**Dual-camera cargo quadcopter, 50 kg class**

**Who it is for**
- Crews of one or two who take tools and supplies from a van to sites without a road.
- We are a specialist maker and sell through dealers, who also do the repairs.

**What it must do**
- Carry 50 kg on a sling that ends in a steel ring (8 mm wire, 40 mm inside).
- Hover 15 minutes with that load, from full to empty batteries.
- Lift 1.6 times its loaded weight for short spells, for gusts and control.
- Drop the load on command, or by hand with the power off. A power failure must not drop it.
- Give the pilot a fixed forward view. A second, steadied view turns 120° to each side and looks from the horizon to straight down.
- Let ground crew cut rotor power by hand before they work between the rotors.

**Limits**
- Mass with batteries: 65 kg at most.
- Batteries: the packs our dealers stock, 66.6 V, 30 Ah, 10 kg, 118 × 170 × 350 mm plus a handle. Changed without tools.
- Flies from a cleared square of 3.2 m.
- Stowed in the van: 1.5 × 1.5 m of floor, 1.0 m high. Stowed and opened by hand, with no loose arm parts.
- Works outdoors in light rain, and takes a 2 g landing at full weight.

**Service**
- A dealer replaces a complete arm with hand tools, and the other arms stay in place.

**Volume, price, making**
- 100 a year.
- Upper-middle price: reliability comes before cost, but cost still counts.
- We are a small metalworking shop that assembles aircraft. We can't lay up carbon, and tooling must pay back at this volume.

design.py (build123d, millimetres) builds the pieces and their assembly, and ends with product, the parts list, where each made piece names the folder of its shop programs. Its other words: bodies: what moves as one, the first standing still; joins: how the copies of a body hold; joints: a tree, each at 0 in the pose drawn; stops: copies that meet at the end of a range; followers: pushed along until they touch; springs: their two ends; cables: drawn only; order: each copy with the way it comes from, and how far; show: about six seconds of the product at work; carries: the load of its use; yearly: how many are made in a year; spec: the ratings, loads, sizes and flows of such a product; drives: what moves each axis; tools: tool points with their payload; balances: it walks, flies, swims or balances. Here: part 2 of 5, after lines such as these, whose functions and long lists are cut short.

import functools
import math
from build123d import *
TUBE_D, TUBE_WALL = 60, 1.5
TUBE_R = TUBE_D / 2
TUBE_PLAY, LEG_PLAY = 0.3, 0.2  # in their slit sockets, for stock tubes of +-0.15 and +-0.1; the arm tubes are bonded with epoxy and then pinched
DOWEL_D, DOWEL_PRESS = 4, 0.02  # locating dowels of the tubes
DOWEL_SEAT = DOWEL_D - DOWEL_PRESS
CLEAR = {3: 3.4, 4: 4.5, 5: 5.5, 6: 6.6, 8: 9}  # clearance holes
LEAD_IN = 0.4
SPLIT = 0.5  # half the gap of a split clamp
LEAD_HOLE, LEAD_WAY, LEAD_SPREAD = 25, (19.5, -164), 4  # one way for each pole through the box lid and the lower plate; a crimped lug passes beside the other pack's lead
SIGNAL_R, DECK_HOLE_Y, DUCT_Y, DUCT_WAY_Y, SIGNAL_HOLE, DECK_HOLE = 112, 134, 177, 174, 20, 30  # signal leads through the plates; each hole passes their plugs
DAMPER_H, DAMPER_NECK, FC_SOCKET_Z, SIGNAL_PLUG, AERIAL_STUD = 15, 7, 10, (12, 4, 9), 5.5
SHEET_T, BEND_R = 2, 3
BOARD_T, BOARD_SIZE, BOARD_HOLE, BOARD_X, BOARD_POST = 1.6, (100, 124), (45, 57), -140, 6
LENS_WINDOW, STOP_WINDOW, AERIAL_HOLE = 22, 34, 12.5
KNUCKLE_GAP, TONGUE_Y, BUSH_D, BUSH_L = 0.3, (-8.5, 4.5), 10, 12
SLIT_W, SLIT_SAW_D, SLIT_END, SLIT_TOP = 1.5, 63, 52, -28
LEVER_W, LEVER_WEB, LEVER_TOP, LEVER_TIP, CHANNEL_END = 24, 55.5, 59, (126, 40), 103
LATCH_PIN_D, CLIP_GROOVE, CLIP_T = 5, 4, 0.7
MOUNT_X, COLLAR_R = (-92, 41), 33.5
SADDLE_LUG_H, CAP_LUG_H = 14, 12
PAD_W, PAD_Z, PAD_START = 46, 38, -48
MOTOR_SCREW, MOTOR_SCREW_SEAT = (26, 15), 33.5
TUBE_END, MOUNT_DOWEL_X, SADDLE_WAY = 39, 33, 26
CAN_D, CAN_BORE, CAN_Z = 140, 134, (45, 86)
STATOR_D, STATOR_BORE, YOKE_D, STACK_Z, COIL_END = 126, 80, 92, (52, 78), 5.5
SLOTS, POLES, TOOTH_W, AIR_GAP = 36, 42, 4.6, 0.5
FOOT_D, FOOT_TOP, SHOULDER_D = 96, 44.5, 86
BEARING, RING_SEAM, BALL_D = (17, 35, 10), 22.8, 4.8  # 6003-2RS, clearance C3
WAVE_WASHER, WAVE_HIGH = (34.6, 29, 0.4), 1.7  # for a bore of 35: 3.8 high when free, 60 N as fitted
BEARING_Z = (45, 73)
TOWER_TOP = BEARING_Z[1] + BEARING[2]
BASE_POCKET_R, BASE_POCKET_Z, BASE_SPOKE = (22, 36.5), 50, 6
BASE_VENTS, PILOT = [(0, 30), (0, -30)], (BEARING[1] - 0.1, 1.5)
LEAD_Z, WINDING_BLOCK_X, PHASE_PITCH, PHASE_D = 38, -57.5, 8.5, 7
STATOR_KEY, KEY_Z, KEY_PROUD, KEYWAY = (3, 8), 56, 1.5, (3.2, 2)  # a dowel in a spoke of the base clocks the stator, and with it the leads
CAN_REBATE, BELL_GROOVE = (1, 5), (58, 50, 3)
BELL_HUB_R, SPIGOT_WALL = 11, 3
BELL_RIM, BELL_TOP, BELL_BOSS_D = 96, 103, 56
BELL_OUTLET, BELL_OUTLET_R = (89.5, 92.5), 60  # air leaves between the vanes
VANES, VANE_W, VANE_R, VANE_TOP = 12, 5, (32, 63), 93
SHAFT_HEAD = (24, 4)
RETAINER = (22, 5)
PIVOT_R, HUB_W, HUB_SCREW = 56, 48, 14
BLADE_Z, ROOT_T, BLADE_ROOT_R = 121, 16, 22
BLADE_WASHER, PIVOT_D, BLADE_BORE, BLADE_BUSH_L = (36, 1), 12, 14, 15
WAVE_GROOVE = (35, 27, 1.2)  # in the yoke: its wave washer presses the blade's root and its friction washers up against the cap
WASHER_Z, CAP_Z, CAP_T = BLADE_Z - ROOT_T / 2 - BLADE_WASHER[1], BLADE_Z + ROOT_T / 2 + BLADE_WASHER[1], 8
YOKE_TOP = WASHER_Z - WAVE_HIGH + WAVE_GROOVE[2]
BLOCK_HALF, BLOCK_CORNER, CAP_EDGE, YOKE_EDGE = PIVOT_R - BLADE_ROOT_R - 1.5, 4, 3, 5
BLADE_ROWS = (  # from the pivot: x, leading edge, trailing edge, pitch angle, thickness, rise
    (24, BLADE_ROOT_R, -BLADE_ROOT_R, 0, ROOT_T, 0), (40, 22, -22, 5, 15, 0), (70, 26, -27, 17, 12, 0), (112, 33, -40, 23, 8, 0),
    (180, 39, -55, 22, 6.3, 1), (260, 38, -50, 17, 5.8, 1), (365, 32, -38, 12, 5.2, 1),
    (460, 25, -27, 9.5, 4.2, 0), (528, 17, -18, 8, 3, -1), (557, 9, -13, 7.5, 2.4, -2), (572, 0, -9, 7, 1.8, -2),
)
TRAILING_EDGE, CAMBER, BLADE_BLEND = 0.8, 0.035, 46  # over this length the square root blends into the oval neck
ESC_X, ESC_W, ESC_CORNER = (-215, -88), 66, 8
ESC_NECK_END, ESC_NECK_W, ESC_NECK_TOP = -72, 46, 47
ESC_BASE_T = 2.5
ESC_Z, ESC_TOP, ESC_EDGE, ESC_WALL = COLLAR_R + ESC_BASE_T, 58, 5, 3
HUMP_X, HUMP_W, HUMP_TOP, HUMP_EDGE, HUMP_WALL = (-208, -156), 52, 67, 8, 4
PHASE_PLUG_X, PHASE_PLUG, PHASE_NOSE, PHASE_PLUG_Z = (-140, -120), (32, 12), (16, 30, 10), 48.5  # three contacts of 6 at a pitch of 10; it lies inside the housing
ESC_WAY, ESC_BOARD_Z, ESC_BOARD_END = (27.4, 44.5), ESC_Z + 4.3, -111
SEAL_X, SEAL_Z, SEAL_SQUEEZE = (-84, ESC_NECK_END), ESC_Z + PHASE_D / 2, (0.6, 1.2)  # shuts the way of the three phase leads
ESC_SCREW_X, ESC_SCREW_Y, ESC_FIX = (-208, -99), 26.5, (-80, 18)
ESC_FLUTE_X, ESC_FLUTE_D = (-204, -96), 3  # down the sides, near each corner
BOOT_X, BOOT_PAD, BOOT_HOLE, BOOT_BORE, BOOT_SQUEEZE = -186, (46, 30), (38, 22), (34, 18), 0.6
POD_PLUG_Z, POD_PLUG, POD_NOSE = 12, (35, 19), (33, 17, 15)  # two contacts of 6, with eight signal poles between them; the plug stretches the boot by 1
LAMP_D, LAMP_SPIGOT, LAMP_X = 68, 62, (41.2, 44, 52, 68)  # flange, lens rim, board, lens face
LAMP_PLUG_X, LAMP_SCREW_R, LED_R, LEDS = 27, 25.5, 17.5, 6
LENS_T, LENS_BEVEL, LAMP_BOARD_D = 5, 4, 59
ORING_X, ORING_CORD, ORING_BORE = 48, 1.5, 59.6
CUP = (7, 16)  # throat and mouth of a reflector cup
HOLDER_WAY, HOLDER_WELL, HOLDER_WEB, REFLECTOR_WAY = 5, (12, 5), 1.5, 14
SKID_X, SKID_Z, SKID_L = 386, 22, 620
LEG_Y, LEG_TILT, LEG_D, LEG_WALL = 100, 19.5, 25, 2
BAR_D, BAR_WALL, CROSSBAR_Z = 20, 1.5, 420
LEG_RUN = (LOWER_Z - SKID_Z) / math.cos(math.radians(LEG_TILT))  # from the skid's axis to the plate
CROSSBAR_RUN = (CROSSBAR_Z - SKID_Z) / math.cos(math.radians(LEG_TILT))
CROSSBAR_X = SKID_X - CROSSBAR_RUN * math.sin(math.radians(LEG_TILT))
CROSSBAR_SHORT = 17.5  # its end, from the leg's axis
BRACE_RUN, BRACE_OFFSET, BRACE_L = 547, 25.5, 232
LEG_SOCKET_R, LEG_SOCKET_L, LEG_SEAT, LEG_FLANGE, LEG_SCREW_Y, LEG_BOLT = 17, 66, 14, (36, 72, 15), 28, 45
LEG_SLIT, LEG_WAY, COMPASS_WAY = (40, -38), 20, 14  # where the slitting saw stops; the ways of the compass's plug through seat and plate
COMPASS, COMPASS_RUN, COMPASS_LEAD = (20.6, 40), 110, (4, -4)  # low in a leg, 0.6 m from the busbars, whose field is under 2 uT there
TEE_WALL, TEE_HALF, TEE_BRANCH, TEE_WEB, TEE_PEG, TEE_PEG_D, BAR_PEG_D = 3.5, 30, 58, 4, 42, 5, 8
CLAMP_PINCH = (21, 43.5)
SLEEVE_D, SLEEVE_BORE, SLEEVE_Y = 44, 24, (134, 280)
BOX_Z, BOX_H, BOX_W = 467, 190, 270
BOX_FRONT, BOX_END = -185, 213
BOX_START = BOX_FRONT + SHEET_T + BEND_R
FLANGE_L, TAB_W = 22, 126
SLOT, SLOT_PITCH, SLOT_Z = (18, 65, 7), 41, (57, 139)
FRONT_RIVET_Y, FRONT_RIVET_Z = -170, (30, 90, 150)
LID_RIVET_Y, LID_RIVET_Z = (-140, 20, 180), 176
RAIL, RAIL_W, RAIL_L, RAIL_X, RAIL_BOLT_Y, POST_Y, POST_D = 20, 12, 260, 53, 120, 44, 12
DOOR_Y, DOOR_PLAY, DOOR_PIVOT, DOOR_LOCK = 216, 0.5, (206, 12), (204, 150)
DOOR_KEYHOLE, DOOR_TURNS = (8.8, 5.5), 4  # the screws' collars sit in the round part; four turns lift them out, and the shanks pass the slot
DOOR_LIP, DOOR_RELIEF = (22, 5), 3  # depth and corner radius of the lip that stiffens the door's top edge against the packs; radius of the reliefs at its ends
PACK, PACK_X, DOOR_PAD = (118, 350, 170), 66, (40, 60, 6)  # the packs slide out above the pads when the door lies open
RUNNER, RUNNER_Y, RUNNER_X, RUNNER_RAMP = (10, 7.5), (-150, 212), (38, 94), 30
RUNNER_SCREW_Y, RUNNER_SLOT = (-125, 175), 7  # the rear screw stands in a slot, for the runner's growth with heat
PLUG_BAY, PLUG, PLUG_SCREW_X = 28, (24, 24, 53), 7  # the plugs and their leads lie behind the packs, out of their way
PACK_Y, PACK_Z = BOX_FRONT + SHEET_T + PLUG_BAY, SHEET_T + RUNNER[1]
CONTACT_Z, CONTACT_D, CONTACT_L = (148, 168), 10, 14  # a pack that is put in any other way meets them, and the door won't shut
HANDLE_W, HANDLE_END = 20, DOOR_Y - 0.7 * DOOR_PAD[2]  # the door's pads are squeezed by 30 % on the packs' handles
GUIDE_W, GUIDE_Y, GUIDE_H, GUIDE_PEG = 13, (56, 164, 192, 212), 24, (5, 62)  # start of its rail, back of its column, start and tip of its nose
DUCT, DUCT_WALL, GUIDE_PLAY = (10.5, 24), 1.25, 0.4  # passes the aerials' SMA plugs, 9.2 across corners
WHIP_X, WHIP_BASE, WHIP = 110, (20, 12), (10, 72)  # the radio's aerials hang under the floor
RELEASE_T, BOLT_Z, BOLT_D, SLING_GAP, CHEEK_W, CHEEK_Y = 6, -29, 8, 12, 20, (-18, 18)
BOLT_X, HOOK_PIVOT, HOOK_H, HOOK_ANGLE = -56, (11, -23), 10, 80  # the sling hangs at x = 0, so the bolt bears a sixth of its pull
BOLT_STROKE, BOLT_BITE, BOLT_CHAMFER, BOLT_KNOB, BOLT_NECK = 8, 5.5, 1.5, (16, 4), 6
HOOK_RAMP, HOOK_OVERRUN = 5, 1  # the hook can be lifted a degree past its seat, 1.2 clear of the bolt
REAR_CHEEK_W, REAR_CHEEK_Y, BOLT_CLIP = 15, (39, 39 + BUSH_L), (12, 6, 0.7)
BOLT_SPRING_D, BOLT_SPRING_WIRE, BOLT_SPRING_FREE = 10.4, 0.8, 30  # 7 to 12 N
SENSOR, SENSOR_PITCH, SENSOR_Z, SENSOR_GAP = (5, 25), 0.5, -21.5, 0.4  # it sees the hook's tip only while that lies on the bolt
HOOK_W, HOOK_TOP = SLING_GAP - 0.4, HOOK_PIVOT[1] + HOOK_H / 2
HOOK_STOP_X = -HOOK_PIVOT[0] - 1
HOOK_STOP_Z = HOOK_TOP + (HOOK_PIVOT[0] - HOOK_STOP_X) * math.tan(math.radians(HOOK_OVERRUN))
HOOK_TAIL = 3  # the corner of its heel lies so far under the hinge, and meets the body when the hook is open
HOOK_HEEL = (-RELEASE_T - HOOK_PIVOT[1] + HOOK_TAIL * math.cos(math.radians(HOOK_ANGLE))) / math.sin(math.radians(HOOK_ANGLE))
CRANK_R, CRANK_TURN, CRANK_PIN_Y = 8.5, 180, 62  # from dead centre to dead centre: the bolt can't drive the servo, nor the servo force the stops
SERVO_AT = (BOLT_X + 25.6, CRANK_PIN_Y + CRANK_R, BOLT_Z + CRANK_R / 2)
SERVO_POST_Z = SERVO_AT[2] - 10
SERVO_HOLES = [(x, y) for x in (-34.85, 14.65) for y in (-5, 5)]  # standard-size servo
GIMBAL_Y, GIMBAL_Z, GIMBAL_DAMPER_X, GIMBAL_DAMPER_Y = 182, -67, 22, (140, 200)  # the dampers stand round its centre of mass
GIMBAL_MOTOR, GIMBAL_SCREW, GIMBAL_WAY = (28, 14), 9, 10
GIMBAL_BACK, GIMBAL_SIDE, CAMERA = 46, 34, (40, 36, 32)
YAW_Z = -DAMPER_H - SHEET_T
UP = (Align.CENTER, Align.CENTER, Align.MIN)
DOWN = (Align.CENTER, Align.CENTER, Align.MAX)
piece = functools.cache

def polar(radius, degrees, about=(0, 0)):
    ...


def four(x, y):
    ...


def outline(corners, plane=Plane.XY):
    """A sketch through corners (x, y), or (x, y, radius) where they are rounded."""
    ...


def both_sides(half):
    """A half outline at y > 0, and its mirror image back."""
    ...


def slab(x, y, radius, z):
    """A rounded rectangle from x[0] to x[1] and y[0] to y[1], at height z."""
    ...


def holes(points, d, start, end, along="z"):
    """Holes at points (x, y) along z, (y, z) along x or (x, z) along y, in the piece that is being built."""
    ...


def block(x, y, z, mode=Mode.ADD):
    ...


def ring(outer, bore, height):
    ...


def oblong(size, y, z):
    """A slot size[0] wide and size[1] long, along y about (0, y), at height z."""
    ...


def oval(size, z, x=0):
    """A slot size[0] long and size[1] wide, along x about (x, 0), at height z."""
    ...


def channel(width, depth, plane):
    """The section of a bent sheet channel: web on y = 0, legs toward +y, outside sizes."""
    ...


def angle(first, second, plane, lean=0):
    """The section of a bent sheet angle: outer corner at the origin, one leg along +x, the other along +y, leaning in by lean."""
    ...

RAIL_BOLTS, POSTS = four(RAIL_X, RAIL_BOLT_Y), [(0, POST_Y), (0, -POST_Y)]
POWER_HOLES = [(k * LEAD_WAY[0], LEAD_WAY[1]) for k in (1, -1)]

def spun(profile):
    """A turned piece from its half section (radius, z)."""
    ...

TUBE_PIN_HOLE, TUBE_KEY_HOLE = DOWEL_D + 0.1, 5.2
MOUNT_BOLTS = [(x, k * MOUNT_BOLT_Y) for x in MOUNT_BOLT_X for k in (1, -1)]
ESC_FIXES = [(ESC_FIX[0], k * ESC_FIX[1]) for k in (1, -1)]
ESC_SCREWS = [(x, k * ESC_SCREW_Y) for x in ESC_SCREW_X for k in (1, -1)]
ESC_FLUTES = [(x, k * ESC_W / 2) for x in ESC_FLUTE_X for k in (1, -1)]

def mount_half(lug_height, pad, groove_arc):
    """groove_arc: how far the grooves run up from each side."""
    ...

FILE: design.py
@piece
def make_mount_cap():
    """Drawn back upward; it is fitted turned over."""
    with BuildPart() as cap:
        add(mount_half(CAP_LUG_H, 0, 90))
        holes(MOUNT_BOLTS, CLEAR[5], 0, PAD_Z)
    return cap.part


# ======== Motor, about z
BORE_R, SEAT_R, SHAFT_R = BEARING[1] / 2 - 0.01, STATOR_BORE / 2 - 0.02, BEARING[0] / 2  # the lower 6003, which takes the thrust, sits in N7; both sit on k5
FLOAT_R, SPRING_Z = BEARING[1] / 2 + 0.01, BEARING_Z[1] - WAVE_HIGH  # the upper one slides in G6, and a wave washer under it sets the preload
BASE_SECTION = [(BORE_R + LEAD_IN, PAD_Z), (FOOT_D / 2 - 1, PAD_Z), (FOOT_D / 2, PAD_Z + 1), (FOOT_D / 2, FOOT_TOP), (SHOULDER_D / 2, FOOT_TOP), (SHOULDER_D / 2, STACK_Z[0]),
                (SEAT_R, STACK_Z[0]), (SEAT_R, STACK_Z[1] - 1), (SEAT_R - 1, STACK_Z[1]), (BASE_POCKET_R[0], STACK_Z[1]), (BASE_POCKET_R[0], TOWER_TOP), (BORE_R + LEAD_IN, TOWER_TOP),
                (FLOAT_R, TOWER_TOP - LEAD_IN), (FLOAT_R, SPRING_Z), (BORE_R - 2, SPRING_Z), (BORE_R - 2, BEARING_Z[0] + BEARING[2]), (BORE_R, BEARING_Z[0] + BEARING[2]), (BORE_R, PAD_Z + LEAD_IN)]
SPIGOT_R, SPIGOT_Z = CAN_BORE / 2 - 0.03, STACK_Z[1] + 0.5  # the can is bonded on it
BELL_SECTION = [(SHAFT_R, TOWER_TOP), (BELL_HUB_R, TOWER_TOP), (BELL_HUB_R, CAN_Z[1]), (SPIGOT_R - SPIGOT_WALL, CAN_Z[1]), (SPIGOT_R - SPIGOT_WALL, SPIGOT_Z), (SPIGOT_R - LEAD_IN, SPIGOT_Z), (SPIGOT_R, SPIGOT_Z + LEAD_IN), (SPIGOT_R, CAN_Z[1]),
                (CAN_D / 2, CAN_Z[1]), (CAN_D / 2, BELL_OUTLET[0]), (BELL_OUTLET_R, BELL_OUTLET[0]), (BELL_OUTLET_R, BELL_OUTLET[1]), (CAN_D / 2, BELL_OUTLET[1]), (CAN_D / 2, BELL_RIM - 1),
                (CAN_D / 2 - 1, BELL_RIM), (BELL_BOSS_D / 2, BELL_TOP - 3), (BELL_BOSS_D / 2, BELL_TOP), (SHAFT_R + LEAD_IN, BELL_TOP), (SHAFT_R, BELL_TOP - LEAD_IN)]
CAN_SECTION = [(CAN_BORE / 2, CAN_Z[0] + CAN_REBATE[1]), (CAN_BORE / 2 + CAN_REBATE[0], CAN_Z[0] + CAN_REBATE[1]), (CAN_BORE / 2 + CAN_REBATE[0], CAN_Z[0]),
               (CAN_D / 2 - 1, CAN_Z[0]), (CAN_D / 2 - 0.5, CAN_Z[0] + 0.5), (CAN_D / 2 - 0.5, CAN_Z[0] + 7), (CAN_D / 2, CAN_Z[0] + 7.5), (CAN_D / 2, CAN_Z[1] - 0.5),
               (CAN_D / 2 - 0.5, CAN_Z[1]), (CAN_BORE / 2 + LEAD_IN, CAN_Z[1]), (CAN_BORE / 2, CAN_Z[1] - LEAD_IN)]
SHAFT_END, SHAFT_TAP = BEARING_Z[0] + 0.8, (14, 18)
SHAFT_SECTION = [(0, SHAFT_END), (SHAFT_R - LEAD_IN, SHAFT_END), (SHAFT_R + 0.003, SHAFT_END + 1), (SHAFT_R + 0.003, TOWER_TOP), (SHAFT_R + 0.025, TOWER_TOP + 0.5), (SHAFT_R + 0.025, BELL_TOP), (SHAFT_HEAD[0] / 2 - 0.025, BELL_TOP),
                 (SHAFT_HEAD[0] / 2 - 0.025, BELL_TOP + SHAFT_HEAD[1] - 0.5), (SHAFT_HEAD[0] / 2 - 0.5, BELL_TOP + SHAFT_HEAD[1]), (0, BELL_TOP + SHAFT_HEAD[1])]
KEY_END = STATOR_BORE / 2 + KEY_PROUD
KEY_FOOT = KEY_END - STATOR_KEY[1]
SPACER = (22, BEARING[0] + 0.2, BEARING_Z[1] - BEARING_Z[0] - BEARING[2])
RETAINER_SECTION = [(3.3, RETAINER[1]), (3.3, 3.42), (6.72, 0), (RETAINER[0] / 2 - 0.5, 0), (RETAINER[0] / 2, 0.5), (RETAINER[0] / 2, RETAINER[1])]


def sectors(radii, count, spoke, corner, z, first=0):
    """The pockets between count spokes."""
    with BuildSketch(Plane.XY.offset(z)) as pockets:
        Circle(radii[1])
        Circle(radii[0], mode=Mode.SUBTRACT)
        with PolarLocations(radii[1] / 2, count, first):
            Rectangle(radii[1] + 2, spoke, mode=Mode.SUBTRACT)
        fillet(pockets.vertices(), corner)
    return pockets.sketch


@piece
def make_motor_base():
    with BuildPart() as base:
        revolve(outline(BASE_SECTION, Plane.XZ), Axis.Z)
        extrude(sectors((BASE_POCKET_R[0] + 0.5, BASE_POCKET_R[1]), 6, BASE_SPOKE, 4.5, BASE_POCKET_Z), STACK_Z[1], mode=Mode.SUBTRACT)
        holes(four(*MOTOR_SCREW), 5, PAD_Z, BASE_POCKET_Z)
        holes(BASE_VENTS, 10, PAD_Z, BASE_POCKET_Z)  # air in, water out
        holes([(0, KEY_Z)], STATOR_KEY[0] - DOWEL_PRESS, KEY_FOOT, KEY_END, "x")
    return base.part


@piece
def make_bell():
    with BuildPart() as bell:
        revolve(outline(BELL_SECTION, Plane.XZ), Axis.Z)
        extrude(sectors(VANE_R, VANES, VANE_W, 3.5, CAN_Z[1]), VANE_TOP - CAN_Z[1], mode=Mode.SUBTRACT)
        holes(four(HUB_SCREW, HUB_SCREW), 5, CAN_Z[1], BELL_TOP)
        with Locations((0, 0, CAN_Z[1])):
            add(ring(*BELL_GROOVE), mode=Mode.SUBTRACT)
    return bell.part


@piece
def make_rotor_can():
    return spun(CAN_SECTION)


@piece
def make_motor_shaft():
    with BuildPart() as shaft:
        revolve(outline(SHAFT_SECTION, Plane.XZ), Axis.Z)
        holes([(0, 0)], 6, SHAFT_END, SHAFT_END + SHAFT_TAP[0])
        holes([(0, 0)], 5, SHAFT_END, SHAFT_END + SHAFT_TAP[1])
    return shaft.part


@piece
def make_bearing_spacer():
    return ring(*SPACER)


@piece
def make_retainer():
    return spun(RETAINER_SECTION)


@piece
def make_stator():
    with BuildPart() as stack:
        with BuildSketch(Plane.XY.offset(STACK_Z[0])):
            Circle(STATOR_D / 2)
            with PolarLocations(STATOR_D / 2, SLOTS, 180 / SLOTS):
                Rectangle(6, 2.4, mode=Mode.SUBTRACT)
            Circle(STATOR_D / 2 - 1.5, mode=Mode.SUBTRACT)
            with PolarLocations((STATOR_D + YOKE_D) / 4 - 1, SLOTS):
                Rectangle((STATOR_D - YOKE_D) / 2, TOOTH_W)
            Circle(YOKE_D / 2)
            Circle(STATOR_BORE / 2, mode=Mode.SUBTRACT)
            with Locations((STATOR_BORE / 2, 0)):
                Rectangle(2 * KEYWAY[1], KEYWAY[0], mode=Mode.SUBTRACT)
        extrude(amount=STACK_Z[1] - STACK_Z[0])
    return stack.part


@piece
def make_windings():
    """One coil on each tooth, the ring of their links, and the block where the three phase leads leave."""
    inner, length, high = YOKE_D / 2 + 2.5, 12, STACK_Z[1] - STACK_Z[0]
    with BuildPart() as coil:
        with BuildSketch(Plane.YZ.offset(inner)):
            with Locations((0, sum(STACK_Z) / 2)):
                Rectangle(8.2, high + 2 * COIL_END - 2)
                Rectangle(TOOTH_W, high, mode=Mode.SUBTRACT)
        extrude(amount=length)
    with BuildPart() as windings:
        with PolarLocations(0, SLOTS):
            add(coil.part)
        with Locations((0, 0, STACK_Z[0] - COIL_END)):
            add(ring(2 * inner + 12, 2 * inner + 4, 2.5))
        block((WINDING_BLOCK_X, -inner - 1), (-1.5 * PHASE_PITCH, 1.5 * PHASE_PITCH), (LEAD_Z - PHASE_D / 2, STACK_Z[0] - COIL_END + 0.5))
    return windings.part


@piece
def make_magnet_ring():
    outer = CAN_BORE / 2 - 0.02
    with BuildPart() as magnets:
        with BuildSketch(Plane.XY.offset(STACK_Z[0])):
            Circle(outer)
            Circle(STATOR_D / 2 + AIR_GAP, mode=Mode.SUBTRACT)
            with PolarLocations(outer - 2.6, POLES):
                Rectangle(4, 1.4, mode=Mode.SUBTRACT)
        extrude(amount=STACK_Z[1] - STACK_Z[0])
    return magnets.part


# ======== Propeller: the hub lies along y, across the arm
PIVOTS = [(0, PIVOT_R), (0, -PIVOT_R)]
PIVOT_SLEEVE = (PIVOT_D - 0.05, 8.2, CAP_Z - YOKE_TOP)


def hub_outline(z):
    with BuildSketch(Plane.XY.offset(z)) as plan:
        SlotCenterToCenter(2 * PIVOT_R, HUB_W, rotation=90)
    return plan.sketch


@piece
def make_hub_yoke():
    with BuildPart() as yoke:
        extrude(hub_outline(BELL_TOP), YOKE_TOP - BELL_TOP)
        fillet(yoke.edges().group_by(Axis.Z)[0], YOKE_EDGE)
        extrude(slab((-HUB_W / 2, HUB_W / 2), (-BLOCK_HALF, BLOCK_HALF), BLOCK_CORNER, YOKE_TOP), CAP_Z - YOKE_TOP)  # its corners stop the blades
        holes([(0, 0)], SHAFT_HEAD[0], BELL_TOP, CAP_Z)
        holes(four(HUB_SCREW, HUB_SCREW), CLEAR[5], BELL_TOP, CAP_Z)
        holes(PIVOTS, 8, BELL_TOP, YOKE_TOP)
        with Locations(*[(x, y, YOKE_TOP - WAVE_GROOVE[2]) for x, y in PIVOTS]):
            add(ring(*WAVE_GROOVE), mode=Mode.SUBTRACT)
    return yoke.part


@piece
def make_hub_cap():
    with BuildPart() as cap:
        extrude(hub_outline(CAP_Z), CAP_T)
        fillet(cap.edges().group_by(Axis.Z)[-1], CAP_EDGE)
        holes(four(HUB_SCREW, HUB_SCREW), CLEAR[5], CAP_Z, CAP_Z + CAP_T)
        holes(PIVOTS, PIVOT_SLEEVE[1], CAP_Z, CAP_Z + CAP_T)
    return cap.part


@piece
def make_pivot_sleeve():
    return ring(*PIVOT_SLEEVE)


def blade_line(row, side, hand):
    """Points from the leading to the trailing edge of a row: side 1 is the top, -1 the underside, 0 the mean line."""
    x, lead, trail, pitch, thick, rise = row
    foil = min(max(x - 40, 0) / 75, 1)  # 0 at the oval neck, 1 from the full aerofoil on
    edge = TRAILING_EDGE + (thick - TRAILING_EDGE) * max(1 - (x - BLADE_ROWS[0][0]) / BLADE_BLEND, 0)
    points = []
    for k in range(11):
        s = (1 - math.cos(math.pi * k / 10)) / 2
        y = lead + (trail - lead) * s
        shape = foil * 2.6 * math.sqrt(s) * (1 - s) + (1 - foil) * 2 * math.sqrt(s * (1 - s))
        half = (thick - edge) / 2 * shape + edge / 2
        points.append(Vector(x, hand * y, rise + y * math.tan(math.radians(pitch)) + foil * CAMBER * (lead - trail) * 4 * s * (1 - s) + side * half))
    return points


def blade_curve(row, side, hand):
    return Edge.make_spline(blade_line(row, side, hand), parameters=list(range(11)))


def blade_root():
    with BuildPart() as root:
        with BuildSketch():
            Circle(BLADE_ROOT_R)
            Rectangle(BLADE_ROWS[0][0], 2 * BLADE_ROOT_R, align=(Align.MIN, Align.CENTER))
        extrude(amount=ROOT_T / 2, both=True)
    return root.part


def blade_skin(hand):
    sections = []
    for row in BLADE_ROWS:
        top, under = blade_curve(row, 1, hand), blade_curve(row, -1, hand)
        sections.append(Wire([top, Edge.make_line(top @ 1, under @ 1), under, Edge.make_line(under @ 0, top @ 0)]))
    return Solid.make_loft(sections)


def blade(hand):
    """hand 1 turns anticlockwise seen from above. Its eye takes a bush."""
    with BuildPart() as part:
        add(blade_root())
        add(blade_skin(hand))
        holes([(0, 0)], BLADE_BORE, -ROOT_T, ROOT_T)
    return part.part


@piece
def make_blade_ccw():
    return blade(1)


@piece
def make_blade_cw():
    return blade(-1)


# ======== Speed controller and lamp, in the coordinates of the motor mount
def esc_outline(z, neck=True):
    w, n = ESC_W / 2, ESC_NECK_W / 2
    return outline(both_sides([(ESC_X[0], w, ESC_CORNER), (ESC_X[1], w, 5.5), *[(ESC_X[1], n, 4.4), (ESC_NECK_END, n, 4)] * neck]), Plane.XY.offset(z))


@piece
def make_esc_base():
    with BuildPart() as base:
        extrude(esc_outline(COLLAR_R), ESC_BASE_T)
        holes(ESC_SCREWS, CLEAR[3], COLLAR_R, ESC_Z)
        holes(ESC_FIXES, CLEAR[4], COLLAR_R, ESC_Z)
        extrude(oval(BOOT_HOLE, COLLAR_R, BOOT_X), ESC_BASE_T, mode=Mode.SUBTRACT)
        block(SEAL_X, (-ESC_WAY[0] / 2, ESC_WAY[0] / 2), (COLLAR_R, ESC_Z), Mode.SUBTRACT)
    return base.part


ESC_TAP = (9, 12)


@piece
def make_esc_cover():
    w, boss, x0, x1 = ESC_W / 2 - ESC_WALL, ESC_SCREW_Y - 4, ESC_X[0] + ESC_WALL, ESC_X[1] - ESC_WALL
    a, b = ESC_SCREW_X[0] + 4.5, ESC_SCREW_X[1] - 4.5
    room = [(x0, boss, 4.2), (a, boss, 3), (a, w, 4.2), (b, w, 4.2), (b, boss, 3), (x1, boss, 4.2)]
    with BuildPart() as cover:
        extrude(esc_outline(ESC_Z), ESC_NECK_TOP - ESC_Z)
        extrude(esc_outline(ESC_NECK_TOP, neck=False), ESC_TOP - ESC_NECK_TOP)
        fillet(cover.edges().group_by(Axis.Z)[-1], ESC_EDGE)
        extrude(slab(HUMP_X, (-HUMP_W / 2, HUMP_W / 2), 12, ESC_TOP), HUMP_TOP - ESC_TOP)  # room for the capacitors
        fillet(cover.edges().group_by(Axis.Z)[-1], HUMP_EDGE)
        extrude(outline(both_sides(room), Plane.XY.offset(ESC_Z)), ESC_TOP - ESC_WALL - ESC_Z, mode=Mode.SUBTRACT)
        extrude(slab((HUMP_X[0] + HUMP_WALL, HUMP_X[1] - HUMP_WALL), (HUMP_WALL - HUMP_W / 2, HUMP_W / 2 - HUMP_WALL), 8, ESC_Z), HUMP_TOP - HUMP_WALL - ESC_Z, mode=Mode.SUBTRACT)
        block((x1 - 1, ESC_NECK_END), (-ESC_WAY[0] / 2, ESC_WAY[0] / 2), (ESC_Z, ESC_WAY[1]), Mode.SUBTRACT)  # way of the phase leads
        holes(ESC_SCREWS, 3, ESC_Z, ESC_Z + ESC_TAP[0])
        holes(ESC_SCREWS, 2.5, ESC_Z, ESC_Z + ESC_TAP[1])
        holes(ESC_FIXES, CLEAR[4], ESC_Z, ESC_NECK_TOP)
        holes(ESC_FLUTES, ESC_FLUTE_D, ESC_Z, ESC_TOP)
    return cover.part


@piece
def make_cable_boot():
    """Seals the lead hole between the tube and the speed controller, carries its inboard end, and holds the pod's plug. About its own axis."""
    with BuildPart() as boot:
        extrude(oval(BOOT_PAD, COLLAR_R), -10)
        holes([(0, -BOOT_SQUEEZE)], TUBE_D, -BOOT_PAD[0], BOOT_PAD[0], "x")
        extrude(oval(BOOT_HOLE, COLLAR_R), -9.5)
        extrude(oval(BOOT_BORE, 0), ESC_Z, mode=Mode.SUBTRACT)
    return boot.part


@piece
def make_phase_seal():
    """Is threaded on the motor's leads before their plug is crimped; the cover squeezes it on the saddle."""
    w = (ESC_WAY[0] + SEAL_SQUEEZE[0]) / 2
    with BuildPart() as seal:
        block(SEAL_X, (-w, w), (COLLAR_R, ESC_WAY[1] + SEAL_SQUEEZE[1]))
        holes([(k * PHASE_PITCH, SEAL_Z) for k in (-1, 0, 1)], PHASE_D, *SEAL_X, "x")
    return seal.part


@piece
def make_pod_plug():
    """Ends the arm's leads; the speed controller comes down on its nose, which is keyed by a flat at one end. About the boot's axis."""
    length, width, high = POD_NOSE
    with BuildPart() as plug:
        extrude(oval(POD_NOSE, ESC_Z), high)
        chamfer(plug.edges().group_by(Axis.Z)[-1], 1)
        block((length / 2 - 2, length), (-width, width), (ESC_Z, ESC_Z + high), Mode.SUBTRACT)
        extrude(oval([size - 0.4 for size in BOOT_HOLE], COLLAR_R), ESC_BASE_T)
        extrude(oval(POD_PLUG, POD_PLUG_Z), COLLAR_R - POD_PLUG_Z)
        chamfer(plug.edges().group_by(Axis.Z)[0], 1)
    return plug.part


@piece
def make_phase_plug():
    """Ends the motor's three leads; one edge of its nose is bevelled, so it goes in one way only."""
    (w, h), z = (size / 2 for size in PHASE_NOSE[1:]), PHASE_PLUG_Z
    with BuildPart() as plug:
        extrude(outline([(-w, z - h), (w, z - h), (w, z + h - 2), (w - 2, z + h), (-w, z + h)], Plane.YZ.offset(PHASE_PLUG_X[0])), -PHASE_NOSE[0])
        chamfer(plug.edges().group_by(Axis.X)[0], 0.5)
        block(PHASE_PLUG_X, (-PHASE_PLUG[0] / 2, PHASE_PLUG[0] / 2), (z - PHASE_PLUG[1] / 2, z + PHASE_PLUG[1] / 2))
    return plug.part


@piece
def make_esc_module():
    """Heat spreader, twelve transistors, board, five capacitors and the sockets of the two plugs."""
    x0, w, z, top = BOOT_X + BOOT_HOLE[0] / 2, 21, ESC_Z, ESC_BOARD_Z + BOARD_T
    with BuildPart() as module:
        block((x0, ESC_BOARD_END), (-w, w), (z, z + 2))
        for x in range(6):
            for y in (-17, 5):
                block((x0 + 2 + 9 * x, x0 + 9.5 + 9 * x), (y, y + 12), (z + 2, ESC_BOARD_Z))
        block((ESC_X[0] + 8, ESC_BOARD_END), (-w, w), (ESC_BOARD_Z, top))
        extrude(oval(BOOT_HOLE, z, BOOT_X), POD_NOSE[2] + 1.5)
        block((PHASE_PLUG_X[0] - PHASE_NOSE[0] - 6, PHASE_PLUG_X[0]), (-PHASE_PLUG[0] / 2, PHASE_PLUG[0] / 2), (top, PHASE_PLUG_Z + PHASE_PLUG[1] / 2))
        for d, high, places_y in ((13, top + 6.3, (-17.8, 17.8)), (10, z + POD_NOSE[2] + 6.2, (-10.2, 0, 10.2))):
            with Locations(*[Pos(HUMP_X[0] + 9, y, high) * Rot(0, 90, 0) for y in places_y]):
                Cylinder(d / 2, 32, align=UP)
        add([Pos(BOOT_X, 0, 0) * make_pod_plug(), make_phase_plug()], mode=Mode.SUBTRACT)
    return module.part


LAMP_SCREWS = [(0, LAMP_SCREW_R), (0, -LAMP_SCREW_R)]  # the lamp's pieces are drawn along z, which is the arm's x; their -x is up
PLUG_R, SPIGOT, WELL_X, RIM_X = TUBE_R - TUBE_WALL - 0.15, LAMP_SPIGOT / 2 - 0.05, LAMP_X[2] - HOLDER_WELL[1], LAMP_X[1] + 0.4
HOLDER_SECTION = [(21, LAMP_PLUG_X), (PLUG_R - 1, LAMP_PLUG_X), (PLUG_R, LAMP_PLUG_X + 1), (PLUG_R, TUBE_END), (TUBE_R - 0.2, TUBE_END), (TUBE_R - 0.2, LAMP_X[0]), (LAMP_D / 2, LAMP_X[0]), (LAMP_D / 2, LAMP_X[1]),
                  (SPIGOT, LAMP_X[1]), (SPIGOT, ORING_X - 1), (ORING_BORE / 2, ORING_X - 1), (ORING_BORE / 2, ORING_X + 1), (SPIGOT, ORING_X + 1), (SPIGOT, LAMP_X[2] - 0.5), (SPIGOT - 0.5, LAMP_X[2]),
                  (HOLDER_WELL[0] / 2, LAMP_X[2]), (HOLDER_WELL[0] / 2, WELL_X), (HOLDER_WAY / 2, WELL_X), (HOLDER_WAY / 2, WELL_X - HOLDER_WEB), (21, WELL_X - HOLDER_WEB)]
LENS_SECTION = [(LAMP_SPIGOT / 2 + LEAD_IN, RIM_X), (LAMP_D / 2, RIM_X), (LAMP_D / 2, LAMP_X[3] - LENS_BEVEL), (LAMP_D / 2 - LENS_BEVEL, LAMP_X[3]), (0, LAMP_X[3]), (0, LAMP_X[3] - LENS_T),
                (LAMP_SPIGOT / 2, LAMP_X[3] - LENS_T), (LAMP_SPIGOT / 2, RIM_X + 1)]
LAMP_TAP = (10, 13)
LED_PLACES = [polar(LED_R, 360 * k / LEDS) for k in range(LEDS)]
REFLECTOR_H, REFLECTOR_RECESS = LAMP_X[3] - LENS_T - LAMP_X[2] - BOARD_T, (44, 2.7)


@piece
def make_lamp_holder():
    with BuildPart() as holder:
        revolve(outline(HOLDER_SECTION, Plane.XZ), Axis.Z)
        holes(LAMP_SCREWS, 3, LAMP_X[2] - LAMP_TAP[0], LAMP_X[2])
        holes(LAMP_SCREWS, 2.5, LAMP_X[2] - LAMP_TAP[1], LAMP_X[2])
        holes([(0, MOUNT_DOWEL_X)], TUBE_PIN_HOLE, -TUBE_D, 0, "x")
    return holder.part


@piece
def make_lamp_board():
    with BuildPart() as board:
        Cylinder(LAMP_BOARD_D / 2, BOARD_T, align=UP)
        holes(LAMP_SCREWS, 3.2, 0, BOARD_T)
    return board.part


@piece
def make_reflector():
    with BuildPart() as reflector:
        Cylinder(LAMP_BOARD_D / 2, REFLECTOR_H, align=UP)
        holes([(0, 0)], REFLECTOR_RECESS[0], 0, REFLECTOR_RECESS[1])
        holes(LED_PLACES, CUP[0], 0, REFLECTOR_H)
        holes([(0, 0)], REFLECTOR_WAY, 0, REFLECTOR_H)
        with Locations(*[(x, y, REFLECTOR_H) for x, y in LED_PLACES]):
            Cone(CUP[0] / 2, CUP[1] / 2, (CUP[1] - CUP[0]) / 2, align=DOWN, mode=Mode.SUBTRACT)
        holes(LAMP_SCREWS, CLEAR[3], 0, REFLECTOR_H)
    return reflector.part


@piece
def make_lamp_lens():
    with BuildPart() as lens:
        revolve(outline(LENS_SECTION, Plane.XZ), Axis.Z)
        holes(LAMP_SCREWS, CLEAR[3], LAMP_X[2], LAMP_X[3])
    return lens.part


# ======== Landing gear. A tube runs along z, here 7075 for the legs and 6061 for the rest
PEG_HOLE, BAR_PEG_HOLE = TEE_PEG_D + 0.2, BAR_PEG_D + 0.2
LEG_ENDS = (LEG_D / 2 + 0.3, LEG_RUN - LEG_SEAT)  # from the skid's axis
CROSSBAR_L = 2 * (CROSSBAR_X - CROSSBAR_SHORT)


def gear_tube(d, wall, ends):
    with BuildPart() as tube:
        with Locations((0, 0, ends[0])):
            add(ring(d, d - 2 * wall, ends[1] - ends[0]))
    return tube.part

@piece
def make_leg():
    with BuildPart() as leg:
        add(gear_tube(LEG_D, LEG_WALL, LEG_ENDS))
        holes([(0, TEE_PEG)], PEG_HOLE, -LEG_D, LEG_D, "x")
        holes([(0, CROSSBAR_RUN), (0, LEG_RUN - LEG_BOLT)], PEG_HOLE, -LEG_D, LEG_D, "y")
        holes([(0, COMPASS_RUN)], CLEAR[3], -LEG_D, 0, "x")  # for the compass's screw; in the other legs it is a vent
    return leg.part


@piece
def make_skid():
    with BuildPart() as skid:
        add(gear_tube(LEG_D, LEG_WALL, (-SKID_L / 2, SKID_L / 2)))
        holes([(0, LEG_Y), (0, -LEG_Y)], PEG_HOLE, -LEG_D, LEG_D, "x")
    return skid.part


@piece
def make_crossbar():
    with BuildPart() as bar:
        add(gear_tube(BAR_D, BAR_WALL, (-CROSSBAR_L / 2, CROSSBAR_L / 2)))
        holes([(0, k * (CROSSBAR_X - TEE_PEG)) for k in (1, -1)], BAR_PEG_HOLE, -BAR_D, BAR_D, "y")
    return bar.part


@piece
def make_side_brace():
    return gear_tube(BAR_D, BAR_WALL, (-BRACE_L / 2, BRACE_L / 2))


@piece
def make_skid_sleeve():
    return ring(SLEEVE_D, SLEEVE_BORE, SLEEVE_Y[1] - SLEEVE_Y[0])


@piece
def make_leg_socket():
    """z runs up the leg; the top face, through the origin, lies level in the product."""
    w, l, t = LEG_FLANGE
    level = Rot(0, LEG_TILT, 0)
    with BuildPart() as socket_:
        with BuildSketch(Plane.XY.offset(-LEG_SOCKET_L)):
            Circle(LEG_SOCKET_R)
            Rectangle(w, 2 * LEG_SOCKET_R - 2, mode=Mode.INTERSECT)  # flats for the cross bolt
        extrude(amount=LEG_SOCKET_L - t)
        extrude(slab((-w / 2, w / 2), (-l / 2, l / 2), 9, -t), 2 * t)
        split(bisect_by=Plane(level), keep=Keep.BOTTOM)
        holes([(0, 0)], LEG_D + LEG_PLAY, -LEG_SOCKET_L, -LEG_SEAT)
        holes([(0, 0)], LEG_WAY, -LEG_SEAT, t)
        with Locations((0, 0, -LEG_SOCKET_L)):
            Cone((LEG_D + LEG_PLAY) / 2 + LEAD_IN, (LEG_D + LEG_PLAY) / 2, LEAD_IN, align=UP, mode=Mode.SUBTRACT)
        with BuildSketch(Plane.XZ):  # the cross bolt draws this slit shut
            with Locations((LEG_SLIT[0], LEG_SLIT[1] - SLIT_SAW_D / 2)):
                SlotCenterToCenter(SLIT_SAW_D, SLIT_SAW_D, rotation=90)
        extrude(amount=SLIT_W / 2, both=True, mode=Mode.SUBTRACT)
        holes([(0, -LEG_BOLT)], PEG_HOLE, -l, l, "y")
        with Locations(*[level * Pos(0, k * LEG_SCREW_Y, 0) for k in (1, -1)]):
            Cylinder(3, 2 * t, align=DOWN, mode=Mode.SUBTRACT)
    return socket_.part


def tee_bolts(branch_d, lean):
    """One bolt in each corner between the through tube, which leans from y, and the branch along -x."""
    y = branch_d / 2 + TEE_WALL + 5.5
    return [(-(LEG_D / 2 + TEE_WALL + 5.5) / math.cos(math.radians(lean)) - k * y * math.tan(math.radians(lean)), k * y) for k in (1, -1)]


def tee_bores(branch_d, lean, more=0):
    """The room of the two tubes in a tee, without the pegs that locate them."""
    with BuildPart() as bores:
        with Locations(Rot(0, 0, lean) * Rot(90, 0, 0)):
            Cylinder(LEG_D / 2, 2 * (TEE_HALF + more))
        with Locations(Rot(0, -90, 0)):
            Cylinder(branch_d / 2, TEE_BRANCH + more, align=UP)
        for x, d, peg in ((0, LEG_D, TEE_PEG_D), (-TEE_PEG, branch_d, BAR_PEG_D if branch_d == BAR_D else TEE_PEG_D)):
            with Locations((x, 0, d / 2 - 2.5)):
                Cone(peg / 2 - 0.1, peg / 2, 4, align=UP, mode=Mode.SUBTRACT)
    return bores.part


def tee_body(branch_d, lean):
    """The outside of half a tee, above its split."""
    r, b = LEG_D / 2 + TEE_WALL, branch_d / 2 + TEE_WALL
    (xa, ya), (xb, yb) = tee_bolts(branch_d, lean)
    slant = math.tan(math.radians(lean))
    web = [(-(ya + 6) * slant, ya + 6), (xa - 7, ya + 6, 6), (-TEE_BRANCH + 6, b - 2), (-TEE_BRANCH + 6, 2 - b), (xb - 7, yb - 6, 6), (-(yb - 6) * slant, yb - 6)]
    with BuildPart() as body:
        revolve(outline([(0, -TEE_HALF), (r, 0.8 - TEE_HALF, 1), (r, TEE_HALF - 0.8, 1), (0, TEE_HALF)]).rotate(Axis.Z, lean), Axis((0, 0, 0), (*polar(1, 90 + lean), 0)))
        revolve(outline([(0, 0), (0, b), (0.3 - TEE_BRANCH, b, 1), (-TEE_BRANCH, 0)]), Axis.X)
        extrude(outline(web), SPLIT + TEE_WEB, taper=2)
        split(bisect_by=Plane.XY.offset(SPLIT), keep=Keep.TOP)
        holes([(xa, ya), (xb, yb)], CLEAR[5], 0, SPLIT + TEE_WEB)
    return body.part


def tee_half(branch_d, lean):
    with BuildPart() as half:
        add(tee_body(branch_d, lean))
        add(tee_bores(branch_d, lean, 2), mode=Mode.SUBTRACT)
    return half.part


@piece
def make_skid_tee():
    return tee_half(LEG_D, 0)


@piece
def make_crossbar_tee_a():
    return tee_half(BAR_D, LEG_TILT)


@piece
def make_crossbar_tee_b():
    """The mirror image of half A."""
    return tee_half(BAR_D, -LEG_TILT)


@piece
def make_brace_clamp():
    """Grips the leg along z and the side brace along y, each by a slit and a screw."""
    r, b = LEG_D / 2 + 4, BAR_D / 2 + 4
    with BuildPart() as clamp:
        Cylinder(r, 34)
        with Locations(Pos(-BRACE_OFFSET, 0, 0) * Rot(90, 0, 0)):
            Cylinder(b, 28)
        block((-BRACE_OFFSET, 0), (-11, 11), (-11, 11))
        extrude(outline([(-BRACE_OFFSET, 8), (-CLAMP_PINCH[1] - 6, 8, 5.5), (-CLAMP_PINCH[1] - 6, -8, 5.5), (-BRACE_OFFSET, -8)]), 6, both=True)
        extrude(outline([(0, 8), (CLAMP_PINCH[0] + 6, 8, 5.5), (CLAMP_PINCH[0] + 6, -8, 5.5), (0, -8)], Plane.YZ), 6, both=True)
        holes([(0, 0)], LEG_D, -20, 20)
        holes([(-BRACE_OFFSET, 0)], BAR_D, -20, 20, "y")
        block((-1, 1), (0, 30), (-20, 20), Mode.SUBTRACT)
        block((-60, -BRACE_OFFSET), (-20, 20), (-1, 1), Mode.SUBTRACT)
        holes([(CLAMP_PINCH[0], 0)], CLEAR[4], -10, 10, "x")
        holes([(-CLAMP_PINCH[1], 0)], CLEAR[4], -10, 10)
    return clamp.part


# ======== Battery box, from the middle of its underside
RIVET_HOLE = 3.3
FRONT_RIVETS = [(FRONT_RIVET_Y, z) for z in FRONT_RIVET_Z]
LID_RIVETS = [(y, LID_RIVET_Z) for y in LID_RIVET_Y]
GIMBAL_DAMPERS = [(k * GIMBAL_DAMPER_X, y) for y in GIMBAL_DAMPER_Y for k in (1, -1)]
PLUGS, WHIPS = [(k * PACK_X, PACK_Y - PLUG[1] / 2) for k in (1, -1)], [(k * WHIP_X, DUCT_Y) for k in (1, -1)]
PLUG_THREADS = [(k * PLUG_SCREW_X, 0) for k in (1, -1)]
PLUG_SCREWS = [(x + u, y) for x, y in PLUGS for u, _ in PLUG_THREADS]
DUCT_SPIGOT, DUCT_HOLE = ([size + 2 * DUCT_WALL + play for size in DUCT] for play in (0, GUIDE_PLAY))


RUNNER_SCREWS = [(0, y) for y in RUNNER_SCREW_Y]
TUB_RUNNERS = [*(Pos(k * x, 0, SHEET_T) for x in RUNNER_X for k in (1, -1)), *(Pos(k * (BOX_W / 2 - SHEET_T), 0, BOX_H / 2) * Rot(0, -90 * k, 0) for k in (1, -1))]
LID_RUNNERS = [Pos(k * RUNNER_X[1], 0, BOX_H - SHEET_T) * Rot(0, 180, 0) for k in (1, -1)]


def runner_holes():
    """The slot and the hole for a runner's screws, in the sheet under it."""
    with BuildPart() as cut:
        extrude(oblong((CLEAR[4], RUNNER_SLOT), RUNNER_SCREW_Y[0], 0), -SHEET_T)
        with Locations(RUNNER_SCREWS[1]):
            Cylinder(CLEAR[4] / 2, SHEET_T, align=DOWN)
    return cut.part


def box_slots(y):
    with BuildSketch(Plane.XZ.offset(-y)) as slots:
        with Locations(*[(k * SLOT_PITCH, z) for k in range(-2, 3) for z in SLOT_Z]):
            RectangleRounded(*SLOT)
    return slots.sketch


@piece
def make_box_tub():
    with BuildPart() as tub:
        extrude(channel(BOX_W, BOX_H, Plane.XZ.offset(-BOX_END)), BOX_END - BOX_START)
        holes(FRONT_RIVETS + LID_RIVETS, RIVET_HOLE, -BOX_W, BOX_W, "x")
        holes([DOOR_PIVOT], LATCH_PIN_D + 0.2, -BOX_W, BOX_W, "x")
        holes([DOOR_LOCK], CLINCH[4][0], -BOX_W, BOX_W, "x")
        holes(POSTS, CLEAR[6], 0, SHEET_T)
        holes(GIMBAL_DAMPERS, DAMPER_NECK, 0, SHEET_T)
        holes(WHIPS, AERIAL_HOLE, 0, SHEET_T)
        holes([(0, GUIDE_PEG[1])], GUIDE_PEG[0] + GUIDE_PLAY, 0, SHEET_T)
        extrude(oblong(DUCT_HOLE, DUCT_Y, 0), SHEET_T, mode=Mode.SUBTRACT)
        add([place * runner_holes() for place in TUB_RUNNERS], mode=Mode.SUBTRACT)
    return tub.part


@piece
def make_box_lid():
    with BuildPart() as lid:
        extrude(channel(BOX_W - 2 * SHEET_T, FLANGE_L, Plane((0, BOX_START, BOX_H), x_dir=(1, 0, 0), z_dir=(0, 1, 0))), BOX_END - BOX_START)
        holes(LID_RIVETS, RIVET_HOLE, -BOX_W, BOX_W, "x")
        holes(RAIL_BOLTS, CLINCH[6][0], 0, BOX_H)
        holes(POSTS, CLEAR[6], 0, BOX_H)
        holes(POWER_HOLES, LEAD_HOLE, 0, BOX_H)
        holes(PLUG_SCREWS, CLEAR[4], 0, BOX_H)
        extrude(oblong(DUCT_HOLE, DUCT_Y, 0), BOX_H, mode=Mode.SUBTRACT)
        add([place * runner_holes() for place in LID_RUNNERS], mode=Mode.SUBTRACT)
    return lid.part


@piece
def make_box_front():
    with BuildPart() as front:
        extrude(channel(BOX_W + 2 * SHEET_T, FLANGE_L, Plane.XY.shift_origin((0, BOX_FRONT, 0))), BOX_H)
        block((-TAB_W / 2, TAB_W / 2), (BOX_FRONT, BOX_FRONT + SHEET_T), (BOX_H, BOX_H + RAIL - 0.5))  # closes the ends of the rails
        extrude(box_slots(BOX_FRONT), 5, both=True, mode=Mode.SUBTRACT)
        holes(FRONT_RIVETS, RIVET_HOLE, -BOX_W, BOX_W, "x")
    return front.part


@piece
def make_box_door():
    """Drops down about two pins, until its lower edge meets the end of the floor. Its lip points outward, clear of the packs' way."""
    w, (y, z) = BOX_W / 2 + DOOR_PLAY, DOOR_PIVOT
    edge, back = z + BOX_END - y, DOOR_Y + SHEET_T
    web, top = w - BEND_R, BOX_H - SHEET_T - BEND_R  # where the bends start
    shoulder = top - DOOR_RELIEF
    with BuildPart() as door:
        extrude(channel(2 * (w + SHEET_T), FLANGE_L, Plane((0, back, edge), x_dir=(-1, 0, 0), z_dir=(0, 0, 1))), shoulder - edge)
        extrude(angle(BOX_H - shoulder, DOOR_LIP[0], Plane((0, DOOR_Y, BOX_H), x_dir=(0, 0, -1), z_dir=(1, 0, 0))), web - DOOR_RELIEF, both=True)
        fillet(door.edges().filter_by(Axis.Z).group_by(Axis.Y)[-1], DOOR_LIP[1])
        block((-web, web), (DOOR_Y, back), (shoulder, top))
        holes([(web, top), (-web, top)], 2 * DOOR_RELIEF, DOOR_Y, back, "y")
        for x in (w, -w - SHEET_T):
            extrude(outline([(back - FLANGE_L, edge), (back - FLANGE_L, z - 7, 5), (y + 6, z - 7, 5), (y + 6, edge)], Plane.YZ.offset(x)), SHEET_T)
        extrude(box_slots(DOOR_Y), 5, both=True, mode=Mode.SUBTRACT)
        holes([DOOR_PIVOT], LATCH_PIN_D + 0.2, -BOX_W, BOX_W, "x")
        holes([DOOR_LOCK], DOOR_KEYHOLE[0], -BOX_W, BOX_W, "x")
        block((-BOX_W, BOX_W), (DOOR_LOCK[0] - FLANGE_L, DOOR_LOCK[0]), (DOOR_LOCK[1] - DOOR_KEYHOLE[1] / 2, DOOR_LOCK[1] + DOOR_KEYHOLE[1] / 2), Mode.SUBTRACT)
    return door.part


RAIL_HOLES = [(0, k * y) for y in (POST_Y, RAIL_BOLT_Y) for k in (1, -1)]


@piece
def make_box_rail():
    with BuildPart() as rail:
        Box(RAIL_W, RAIL_L, RAIL)
        holes(RAIL_HOLES, CLEAR[6], -RAIL, RAIL)
    return rail.part


POST_L, POST_TAP = BOX_H - 2 * SHEET_T, (17, 21)


@piece
def make_box_post():
    """Stands between the packs, and takes the cargo's weight straight up into the hub."""
    with BuildPart() as post:
        Cylinder(POST_D / 2, POST_L, align=UP)
        for d, depth in zip((6, 5), POST_TAP):
            holes([(0, 0)], d, 0, depth)
            holes([(0, 0)], d, POST_L - depth, POST_L)
    return post.part


@piece
def make_pack_guide():
    """Leads each pack from the mouth to the posts. Its column is the duct of the leads that run under the box, and its two spigots hold it between floor and lid."""
    w, (start, back, shoulder, tip) = GUIDE_W / 2, GUIDE_Y
    with BuildPart() as guide:
        extrude(outline([(w, back), (w, shoulder, 20), (1.5, tip, 1.2), (-1.5, tip, 1.2), (-w, shoulder, 20), (-w, back)], Plane.XY.offset(SHEET_T)), POST_L)
        block((-w, w), (start, back), (SHEET_T, SHEET_T + GUIDE_H))
        block((2 - w, w - 2), (start + 12, back), (SHEET_T, GUIDE_H), Mode.SUBTRACT)
        with Locations((0, GUIDE_PEG[1], 0.2)):
            Cylinder(GUIDE_PEG[0] / 2, SHEET_T, align=UP)
        extrude(oblong(DUCT_SPIGOT, DUCT_Y, -DUCT_WALL), BOX_H + 2 * DUCT_WALL)
        extrude(oblong(DUCT, DUCT_Y, -DUCT_WALL), BOX_H + 2 * DUCT_WALL, mode=Mode.SUBTRACT)
    return guide.part


FRONT_PAD = (PLUG_BAY, 240, 12)  # lies across the bay, and is the packs' bumper


def pad(size):
    with BuildPart() as foam:
        Box(*size, align=UP)
    return foam.part


@piece
def make_pack_runner():
    (w, high), (start, end) = RUNNER, RUNNER_Y
    with BuildPart() as runner:
        extrude(outline([(start, 0), (end, 0), (end - high / math.tan(math.radians(RUNNER_RAMP)), high), (start, high)], Plane.YZ), w / 2, both=True)
        holes(RUNNER_SCREWS, 4, 0, high)
    return runner.part


@piece
def make_front_pad():
    return pad(FRONT_PAD)


@piece
def make_door_pad():
    return pad(DOOR_PAD)


# ======== Cargo release and gimbal, from the middle of the box's underside
SERVO = Location(Plane(SERVO_AT, x_dir=(0, 1, 0), z_dir=(-1, 0, 0)))
SERVO_SCREWS = [(SERVO_AT[1] + x, SERVO_AT[2] - y) for x, y in SERVO_HOLES]
SERVO_FACE, SERVO_POST_T = SERVO_AT[0] - 2.5, 6.5
BOLT_R, BOLT_TIP, KNOB_Y = BOLT_D / 2 - 0.025, HOOK_W / 2 - BOLT_BITE, CRANK_PIN_Y + 2 * CRANK_R + 2 - BOLT_STROKE
CLIP_Y, NECK_Y = (CHEEK_Y[1], CHEEK_Y[1] + BOLT_CLIP[2] + 0.1), (REAR_CHEEK_Y[1] + 1, KNOB_Y)  # the crank pin swings past the neck
BOLT_SECTION = [(0, BOLT_TIP), (BOLT_R - BOLT_CHAMFER, BOLT_TIP), (BOLT_R, BOLT_TIP + BOLT_CHAMFER), (BOLT_R, CLIP_Y[0]), (BOLT_CLIP[1] / 2, CLIP_Y[0]), (BOLT_CLIP[1] / 2, CLIP_Y[1]), (BOLT_R, CLIP_Y[1]),
                (BOLT_R, NECK_Y[0]), (BOLT_NECK / 2, NECK_Y[0]), (BOLT_NECK / 2, KNOB_Y), (BOLT_KNOB[0] / 2, KNOB_Y), (BOLT_KNOB[0] / 2, KNOB_Y + BOLT_KNOB[1]), (0, KNOB_Y + BOLT_KNOB[1])]
BOLT_STOP_Y = KNOB_Y + BOLT_KNOB[1] + BOLT_STROKE + DOWEL_D / 2
BOLT_SPRING_Y = (CLIP_Y[0] + BOLT_CLIP[2], REAR_CHEEK_Y[0])
CHEEK_Z, HINGE_Z = BOLT_Z - 8, HOOK_PIVOT[1] - 7  # undersides of the bolt's cheeks and of the hook's
HOOK_TIP, RAMP_END = BOLT_X - 6, BOLT_X + 5


def release_posts():
    """What stands under the body's plate, each at the level of its underside: the cheeks of bolt and sensor, the hook's cheeks, the post that stops the hook, and the servo's posts."""
    w, gap, x = CHEEK_W / 2, SLING_GAP / 2, HOOK_PIVOT[0]
    return [*(slab((BOLT_X - w, BOLT_X + w), (k * gap, k * CHEEK_Y[1]), 2, CHEEK_Z) for k in (1, -1)), slab((BOLT_X - REAR_CHEEK_W / 2, BOLT_X + REAR_CHEEK_W / 2), REAR_CHEEK_Y, 1, CHEEK_Z),
            *(slab((x - 6, x + 8), (k * gap, k * LEVER_W / 2), 2, HINGE_Z) for k in (1, -1)),
            slab((HOOK_STOP_X, HOOK_STOP_X + 6), (-4, 4), 2, HOOK_STOP_Z), *(slab((SERVO_FACE - SERVO_POST_T, SERVO_FACE), (y - 4.2, y + 4.2), 1, SERVO_POST_Z) for y, _ in SERVO_SCREWS[::2])]


@piece
def make_release_body():
    """The sling's ring hangs on the hook, between its hinge and a post. The hook's tip rests on the bolt, which runs in two bushes lined with PTFE."""
    w, x = CHEEK_W / 2, HOOK_PIVOT[0]
    back, end, side = POST_Y + 10, BOLT_STOP_Y + 6, CHEEK_Y[1] + 2
    plan = [(x + 9, -back, 6), (x + 9, back, 6), (SERVO_FACE, back, 5.5), (SERVO_FACE, end, 2), (BOLT_X - w, end, 6), (BOLT_X - w, -side, 2), (-w, -side, 12), (-w, -back, 6)]
    with BuildPart() as body:
        extrude(outline(plan, Plane.XY.offset(-RELEASE_T)), RELEASE_T)
        for post in release_posts():
            extrude(post, -RELEASE_T - post.face().center().Z)
        holes([(BOLT_X, BOLT_Z)], BUSH_D, 0, REAR_CHEEK_Y[1], "y")
        holes([(BOLT_X, SENSOR_Z)], SENSOR[0], CHEEK_Y[0], 0, "y")
        holes([HOOK_PIVOT], LATCH_PIN_D, *CHEEK_Y, "y")
        holes(POSTS, CLEAR[6], -RELEASE_T, 0)
        holes([(BOLT_X, BOLT_STOP_Y)], DOWEL_SEAT, -RELEASE_T, 0)
        holes(SERVO_SCREWS, 4, SERVO_FACE - SERVO_POST_T, SERVO_FACE, "x")
    return body.part


@piece
def make_release_hook():
    """Falls open when the bolt is drawn, and the ring slides off. When it is lifted, the ramp on its tip pushes the bolt back until that snaps in under it."""
    heel, low, seat, side = HOOK_PIVOT[0] + HOOK_HEEL, HOOK_TOP - HOOK_H, BOLT_Z + BOLT_R, HOOK_W / 2
    profile = [(heel, HOOK_PIVOT[1] - HOOK_TAIL), (HOOK_PIVOT[0] + 4, HOOK_TOP, 8), (HOOK_TIP, HOOK_TOP, 2), (HOOK_TIP, seat, 1), (BOLT_X + 8, seat, 8), (BOLT_X + 26, low, 8), (heel, low, 1)]
    with BuildPart() as hook:
        extrude(outline(profile, Plane.XZ), side, both=True)
        holes([HOOK_PIVOT], LATCH_PIN_D, -HOOK_W, HOOK_W, "y")
        ramp = [(side - HOOK_RAMP - 1, HOOK_TOP + 1), (side, HOOK_TOP + 1), (side, HOOK_TOP - HOOK_RAMP)]
        extrude(outline(ramp, Plane.YZ.offset(HOOK_TIP)), RAMP_END - HOOK_TIP, mode=Mode.SUBTRACT)
        with Locations(Pos(RAMP_END, side, HOOK_TOP + 1) * Rot(90, 0, 0)):  # it runs out in the cutter's cone
            Cone(HOOK_RAMP + 1, 0, HOOK_RAMP + 1, align=UP, mode=Mode.SUBTRACT)
    return hook.part


@piece
def make_release_bolt():
    return spun(BOLT_SECTION)


@piece
def make_bolt_spring():
    return ring(BOLT_SPRING_D, BOLT_SPRING_D - 2 * BOLT_SPRING_WIRE, BOLT_SPRING_Y[1] - BOLT_SPRING_Y[0])


def motor_holes(at, start, end, along):
    """Two screws and the lead of a gimbal motor."""
    holes([(at[0] + k * GIMBAL_SCREW, at[1]) for k in (1, -1)], CLEAR[3], start, end, along)
    holes([at], GIMBAL_WAY, start, end, along)


@piece
def make_gimbal_plate():
    x = GIMBAL_DAMPER_X + 9
    with BuildPart() as plate:
        extrude(slab((-x, x), (GIMBAL_DAMPER_Y[0] - 9, GIMBAL_DAMPER_Y[1] + 9), 9, YAW_Z), SHEET_T)
        holes(GIMBAL_DAMPERS, DAMPER_NECK, YAW_Z, 0)
        motor_holes((0, GIMBAL_Y), YAW_Z, 0, "z")
    return plate.part


YAW_ARM_Z = YAW_Z - GIMBAL_MOTOR[1]
ROLL_Y = GIMBAL_Y - GIMBAL_BACK
ROLL_ARM_Y = ROLL_Y + GIMBAL_MOTOR[1]


@piece
def make_yaw_arm():
    r, t = GIMBAL_MOTOR[0] / 2, SHEET_T
    with BuildPart() as arm:
        corner = Plane((0, ROLL_Y - t, YAW_ARM_Z), x_dir=(0, 1, 0), z_dir=(-1, 0, 0))
        extrude(angle(GIMBAL_BACK + t + r, YAW_ARM_Z - GIMBAL_Z + r, corner), r, both=True)
        motor_holes((0, GIMBAL_Y), YAW_ARM_Z - t, YAW_ARM_Z, "z")
        motor_holes((0, GIMBAL_Z), ROLL_Y - t, ROLL_Y, "y")
    return arm.part


@piece
def make_roll_arm():
    r, t = GIMBAL_MOTOR[0] / 2, SHEET_T
    with BuildPart() as arm:
        corner = Plane((GIMBAL_SIDE + t, ROLL_ARM_Y, GIMBAL_Z), x_dir=(0, 1, 0), z_dir=(0, 0, 1))
        extrude(angle(GIMBAL_Y - ROLL_ARM_Y + r, GIMBAL_SIDE + t + r, corner), r, both=True)
        motor_holes((0, GIMBAL_Z), ROLL_ARM_Y, ROLL_ARM_Y + t, "y")
        motor_holes((GIMBAL_Y, GIMBAL_Z), GIMBAL_SIDE, GIMBAL_SIDE + t, "x")
    return arm.part


# ======== Bought units
@piece
def make_battery():
    """Lithium pack: the anti-spark socket is high in the end that goes in first, the handle on the end toward the door."""
    w, l, h = PACK
    with BuildPart() as pack:
        Box(w, l, h, align=(Align.CENTER, Align.MIN, Align.MIN))
        fillet(pack.edges().filter_by(Axis.Y), 6)
        extrude(slab((-HANDLE_W / 2, HANDLE_W / 2), (l - 5, HANDLE_END - PACK_Y), 3, 15), h - 30)
        extrude(slab((-30, 30), (l - 16, l + 6), 5, 30), h - 60, mode=Mode.SUBTRACT)
        holes([(0, z - PACK_Z) for z in CONTACT_Z], CONTACT_D, 0, CONTACT_L + 1, "y")
    return pack.part


@piece
def make_battery_plug():
    """Hangs under the lid, which is z = 0; the pack slides onto its two shrouded contacts."""
    r = CONTACT_D / 2
    with BuildPart() as plug:
        Box(*PLUG, align=DOWN)
        fillet(plug.edges().filter_by(Axis.Z), 2)
        with Locations(*on_y([(0, z + SHEET_T - BOX_H) for z in CONTACT_Z], PLUG[1] / 2)):
            add(spun([(0, 0), (r, 0), (r, CONTACT_L - 3), (r - 2, CONTACT_L), (0, CONTACT_L)]))
        holes(PLUG_THREADS, 4, -10, 0)
    return plug.part
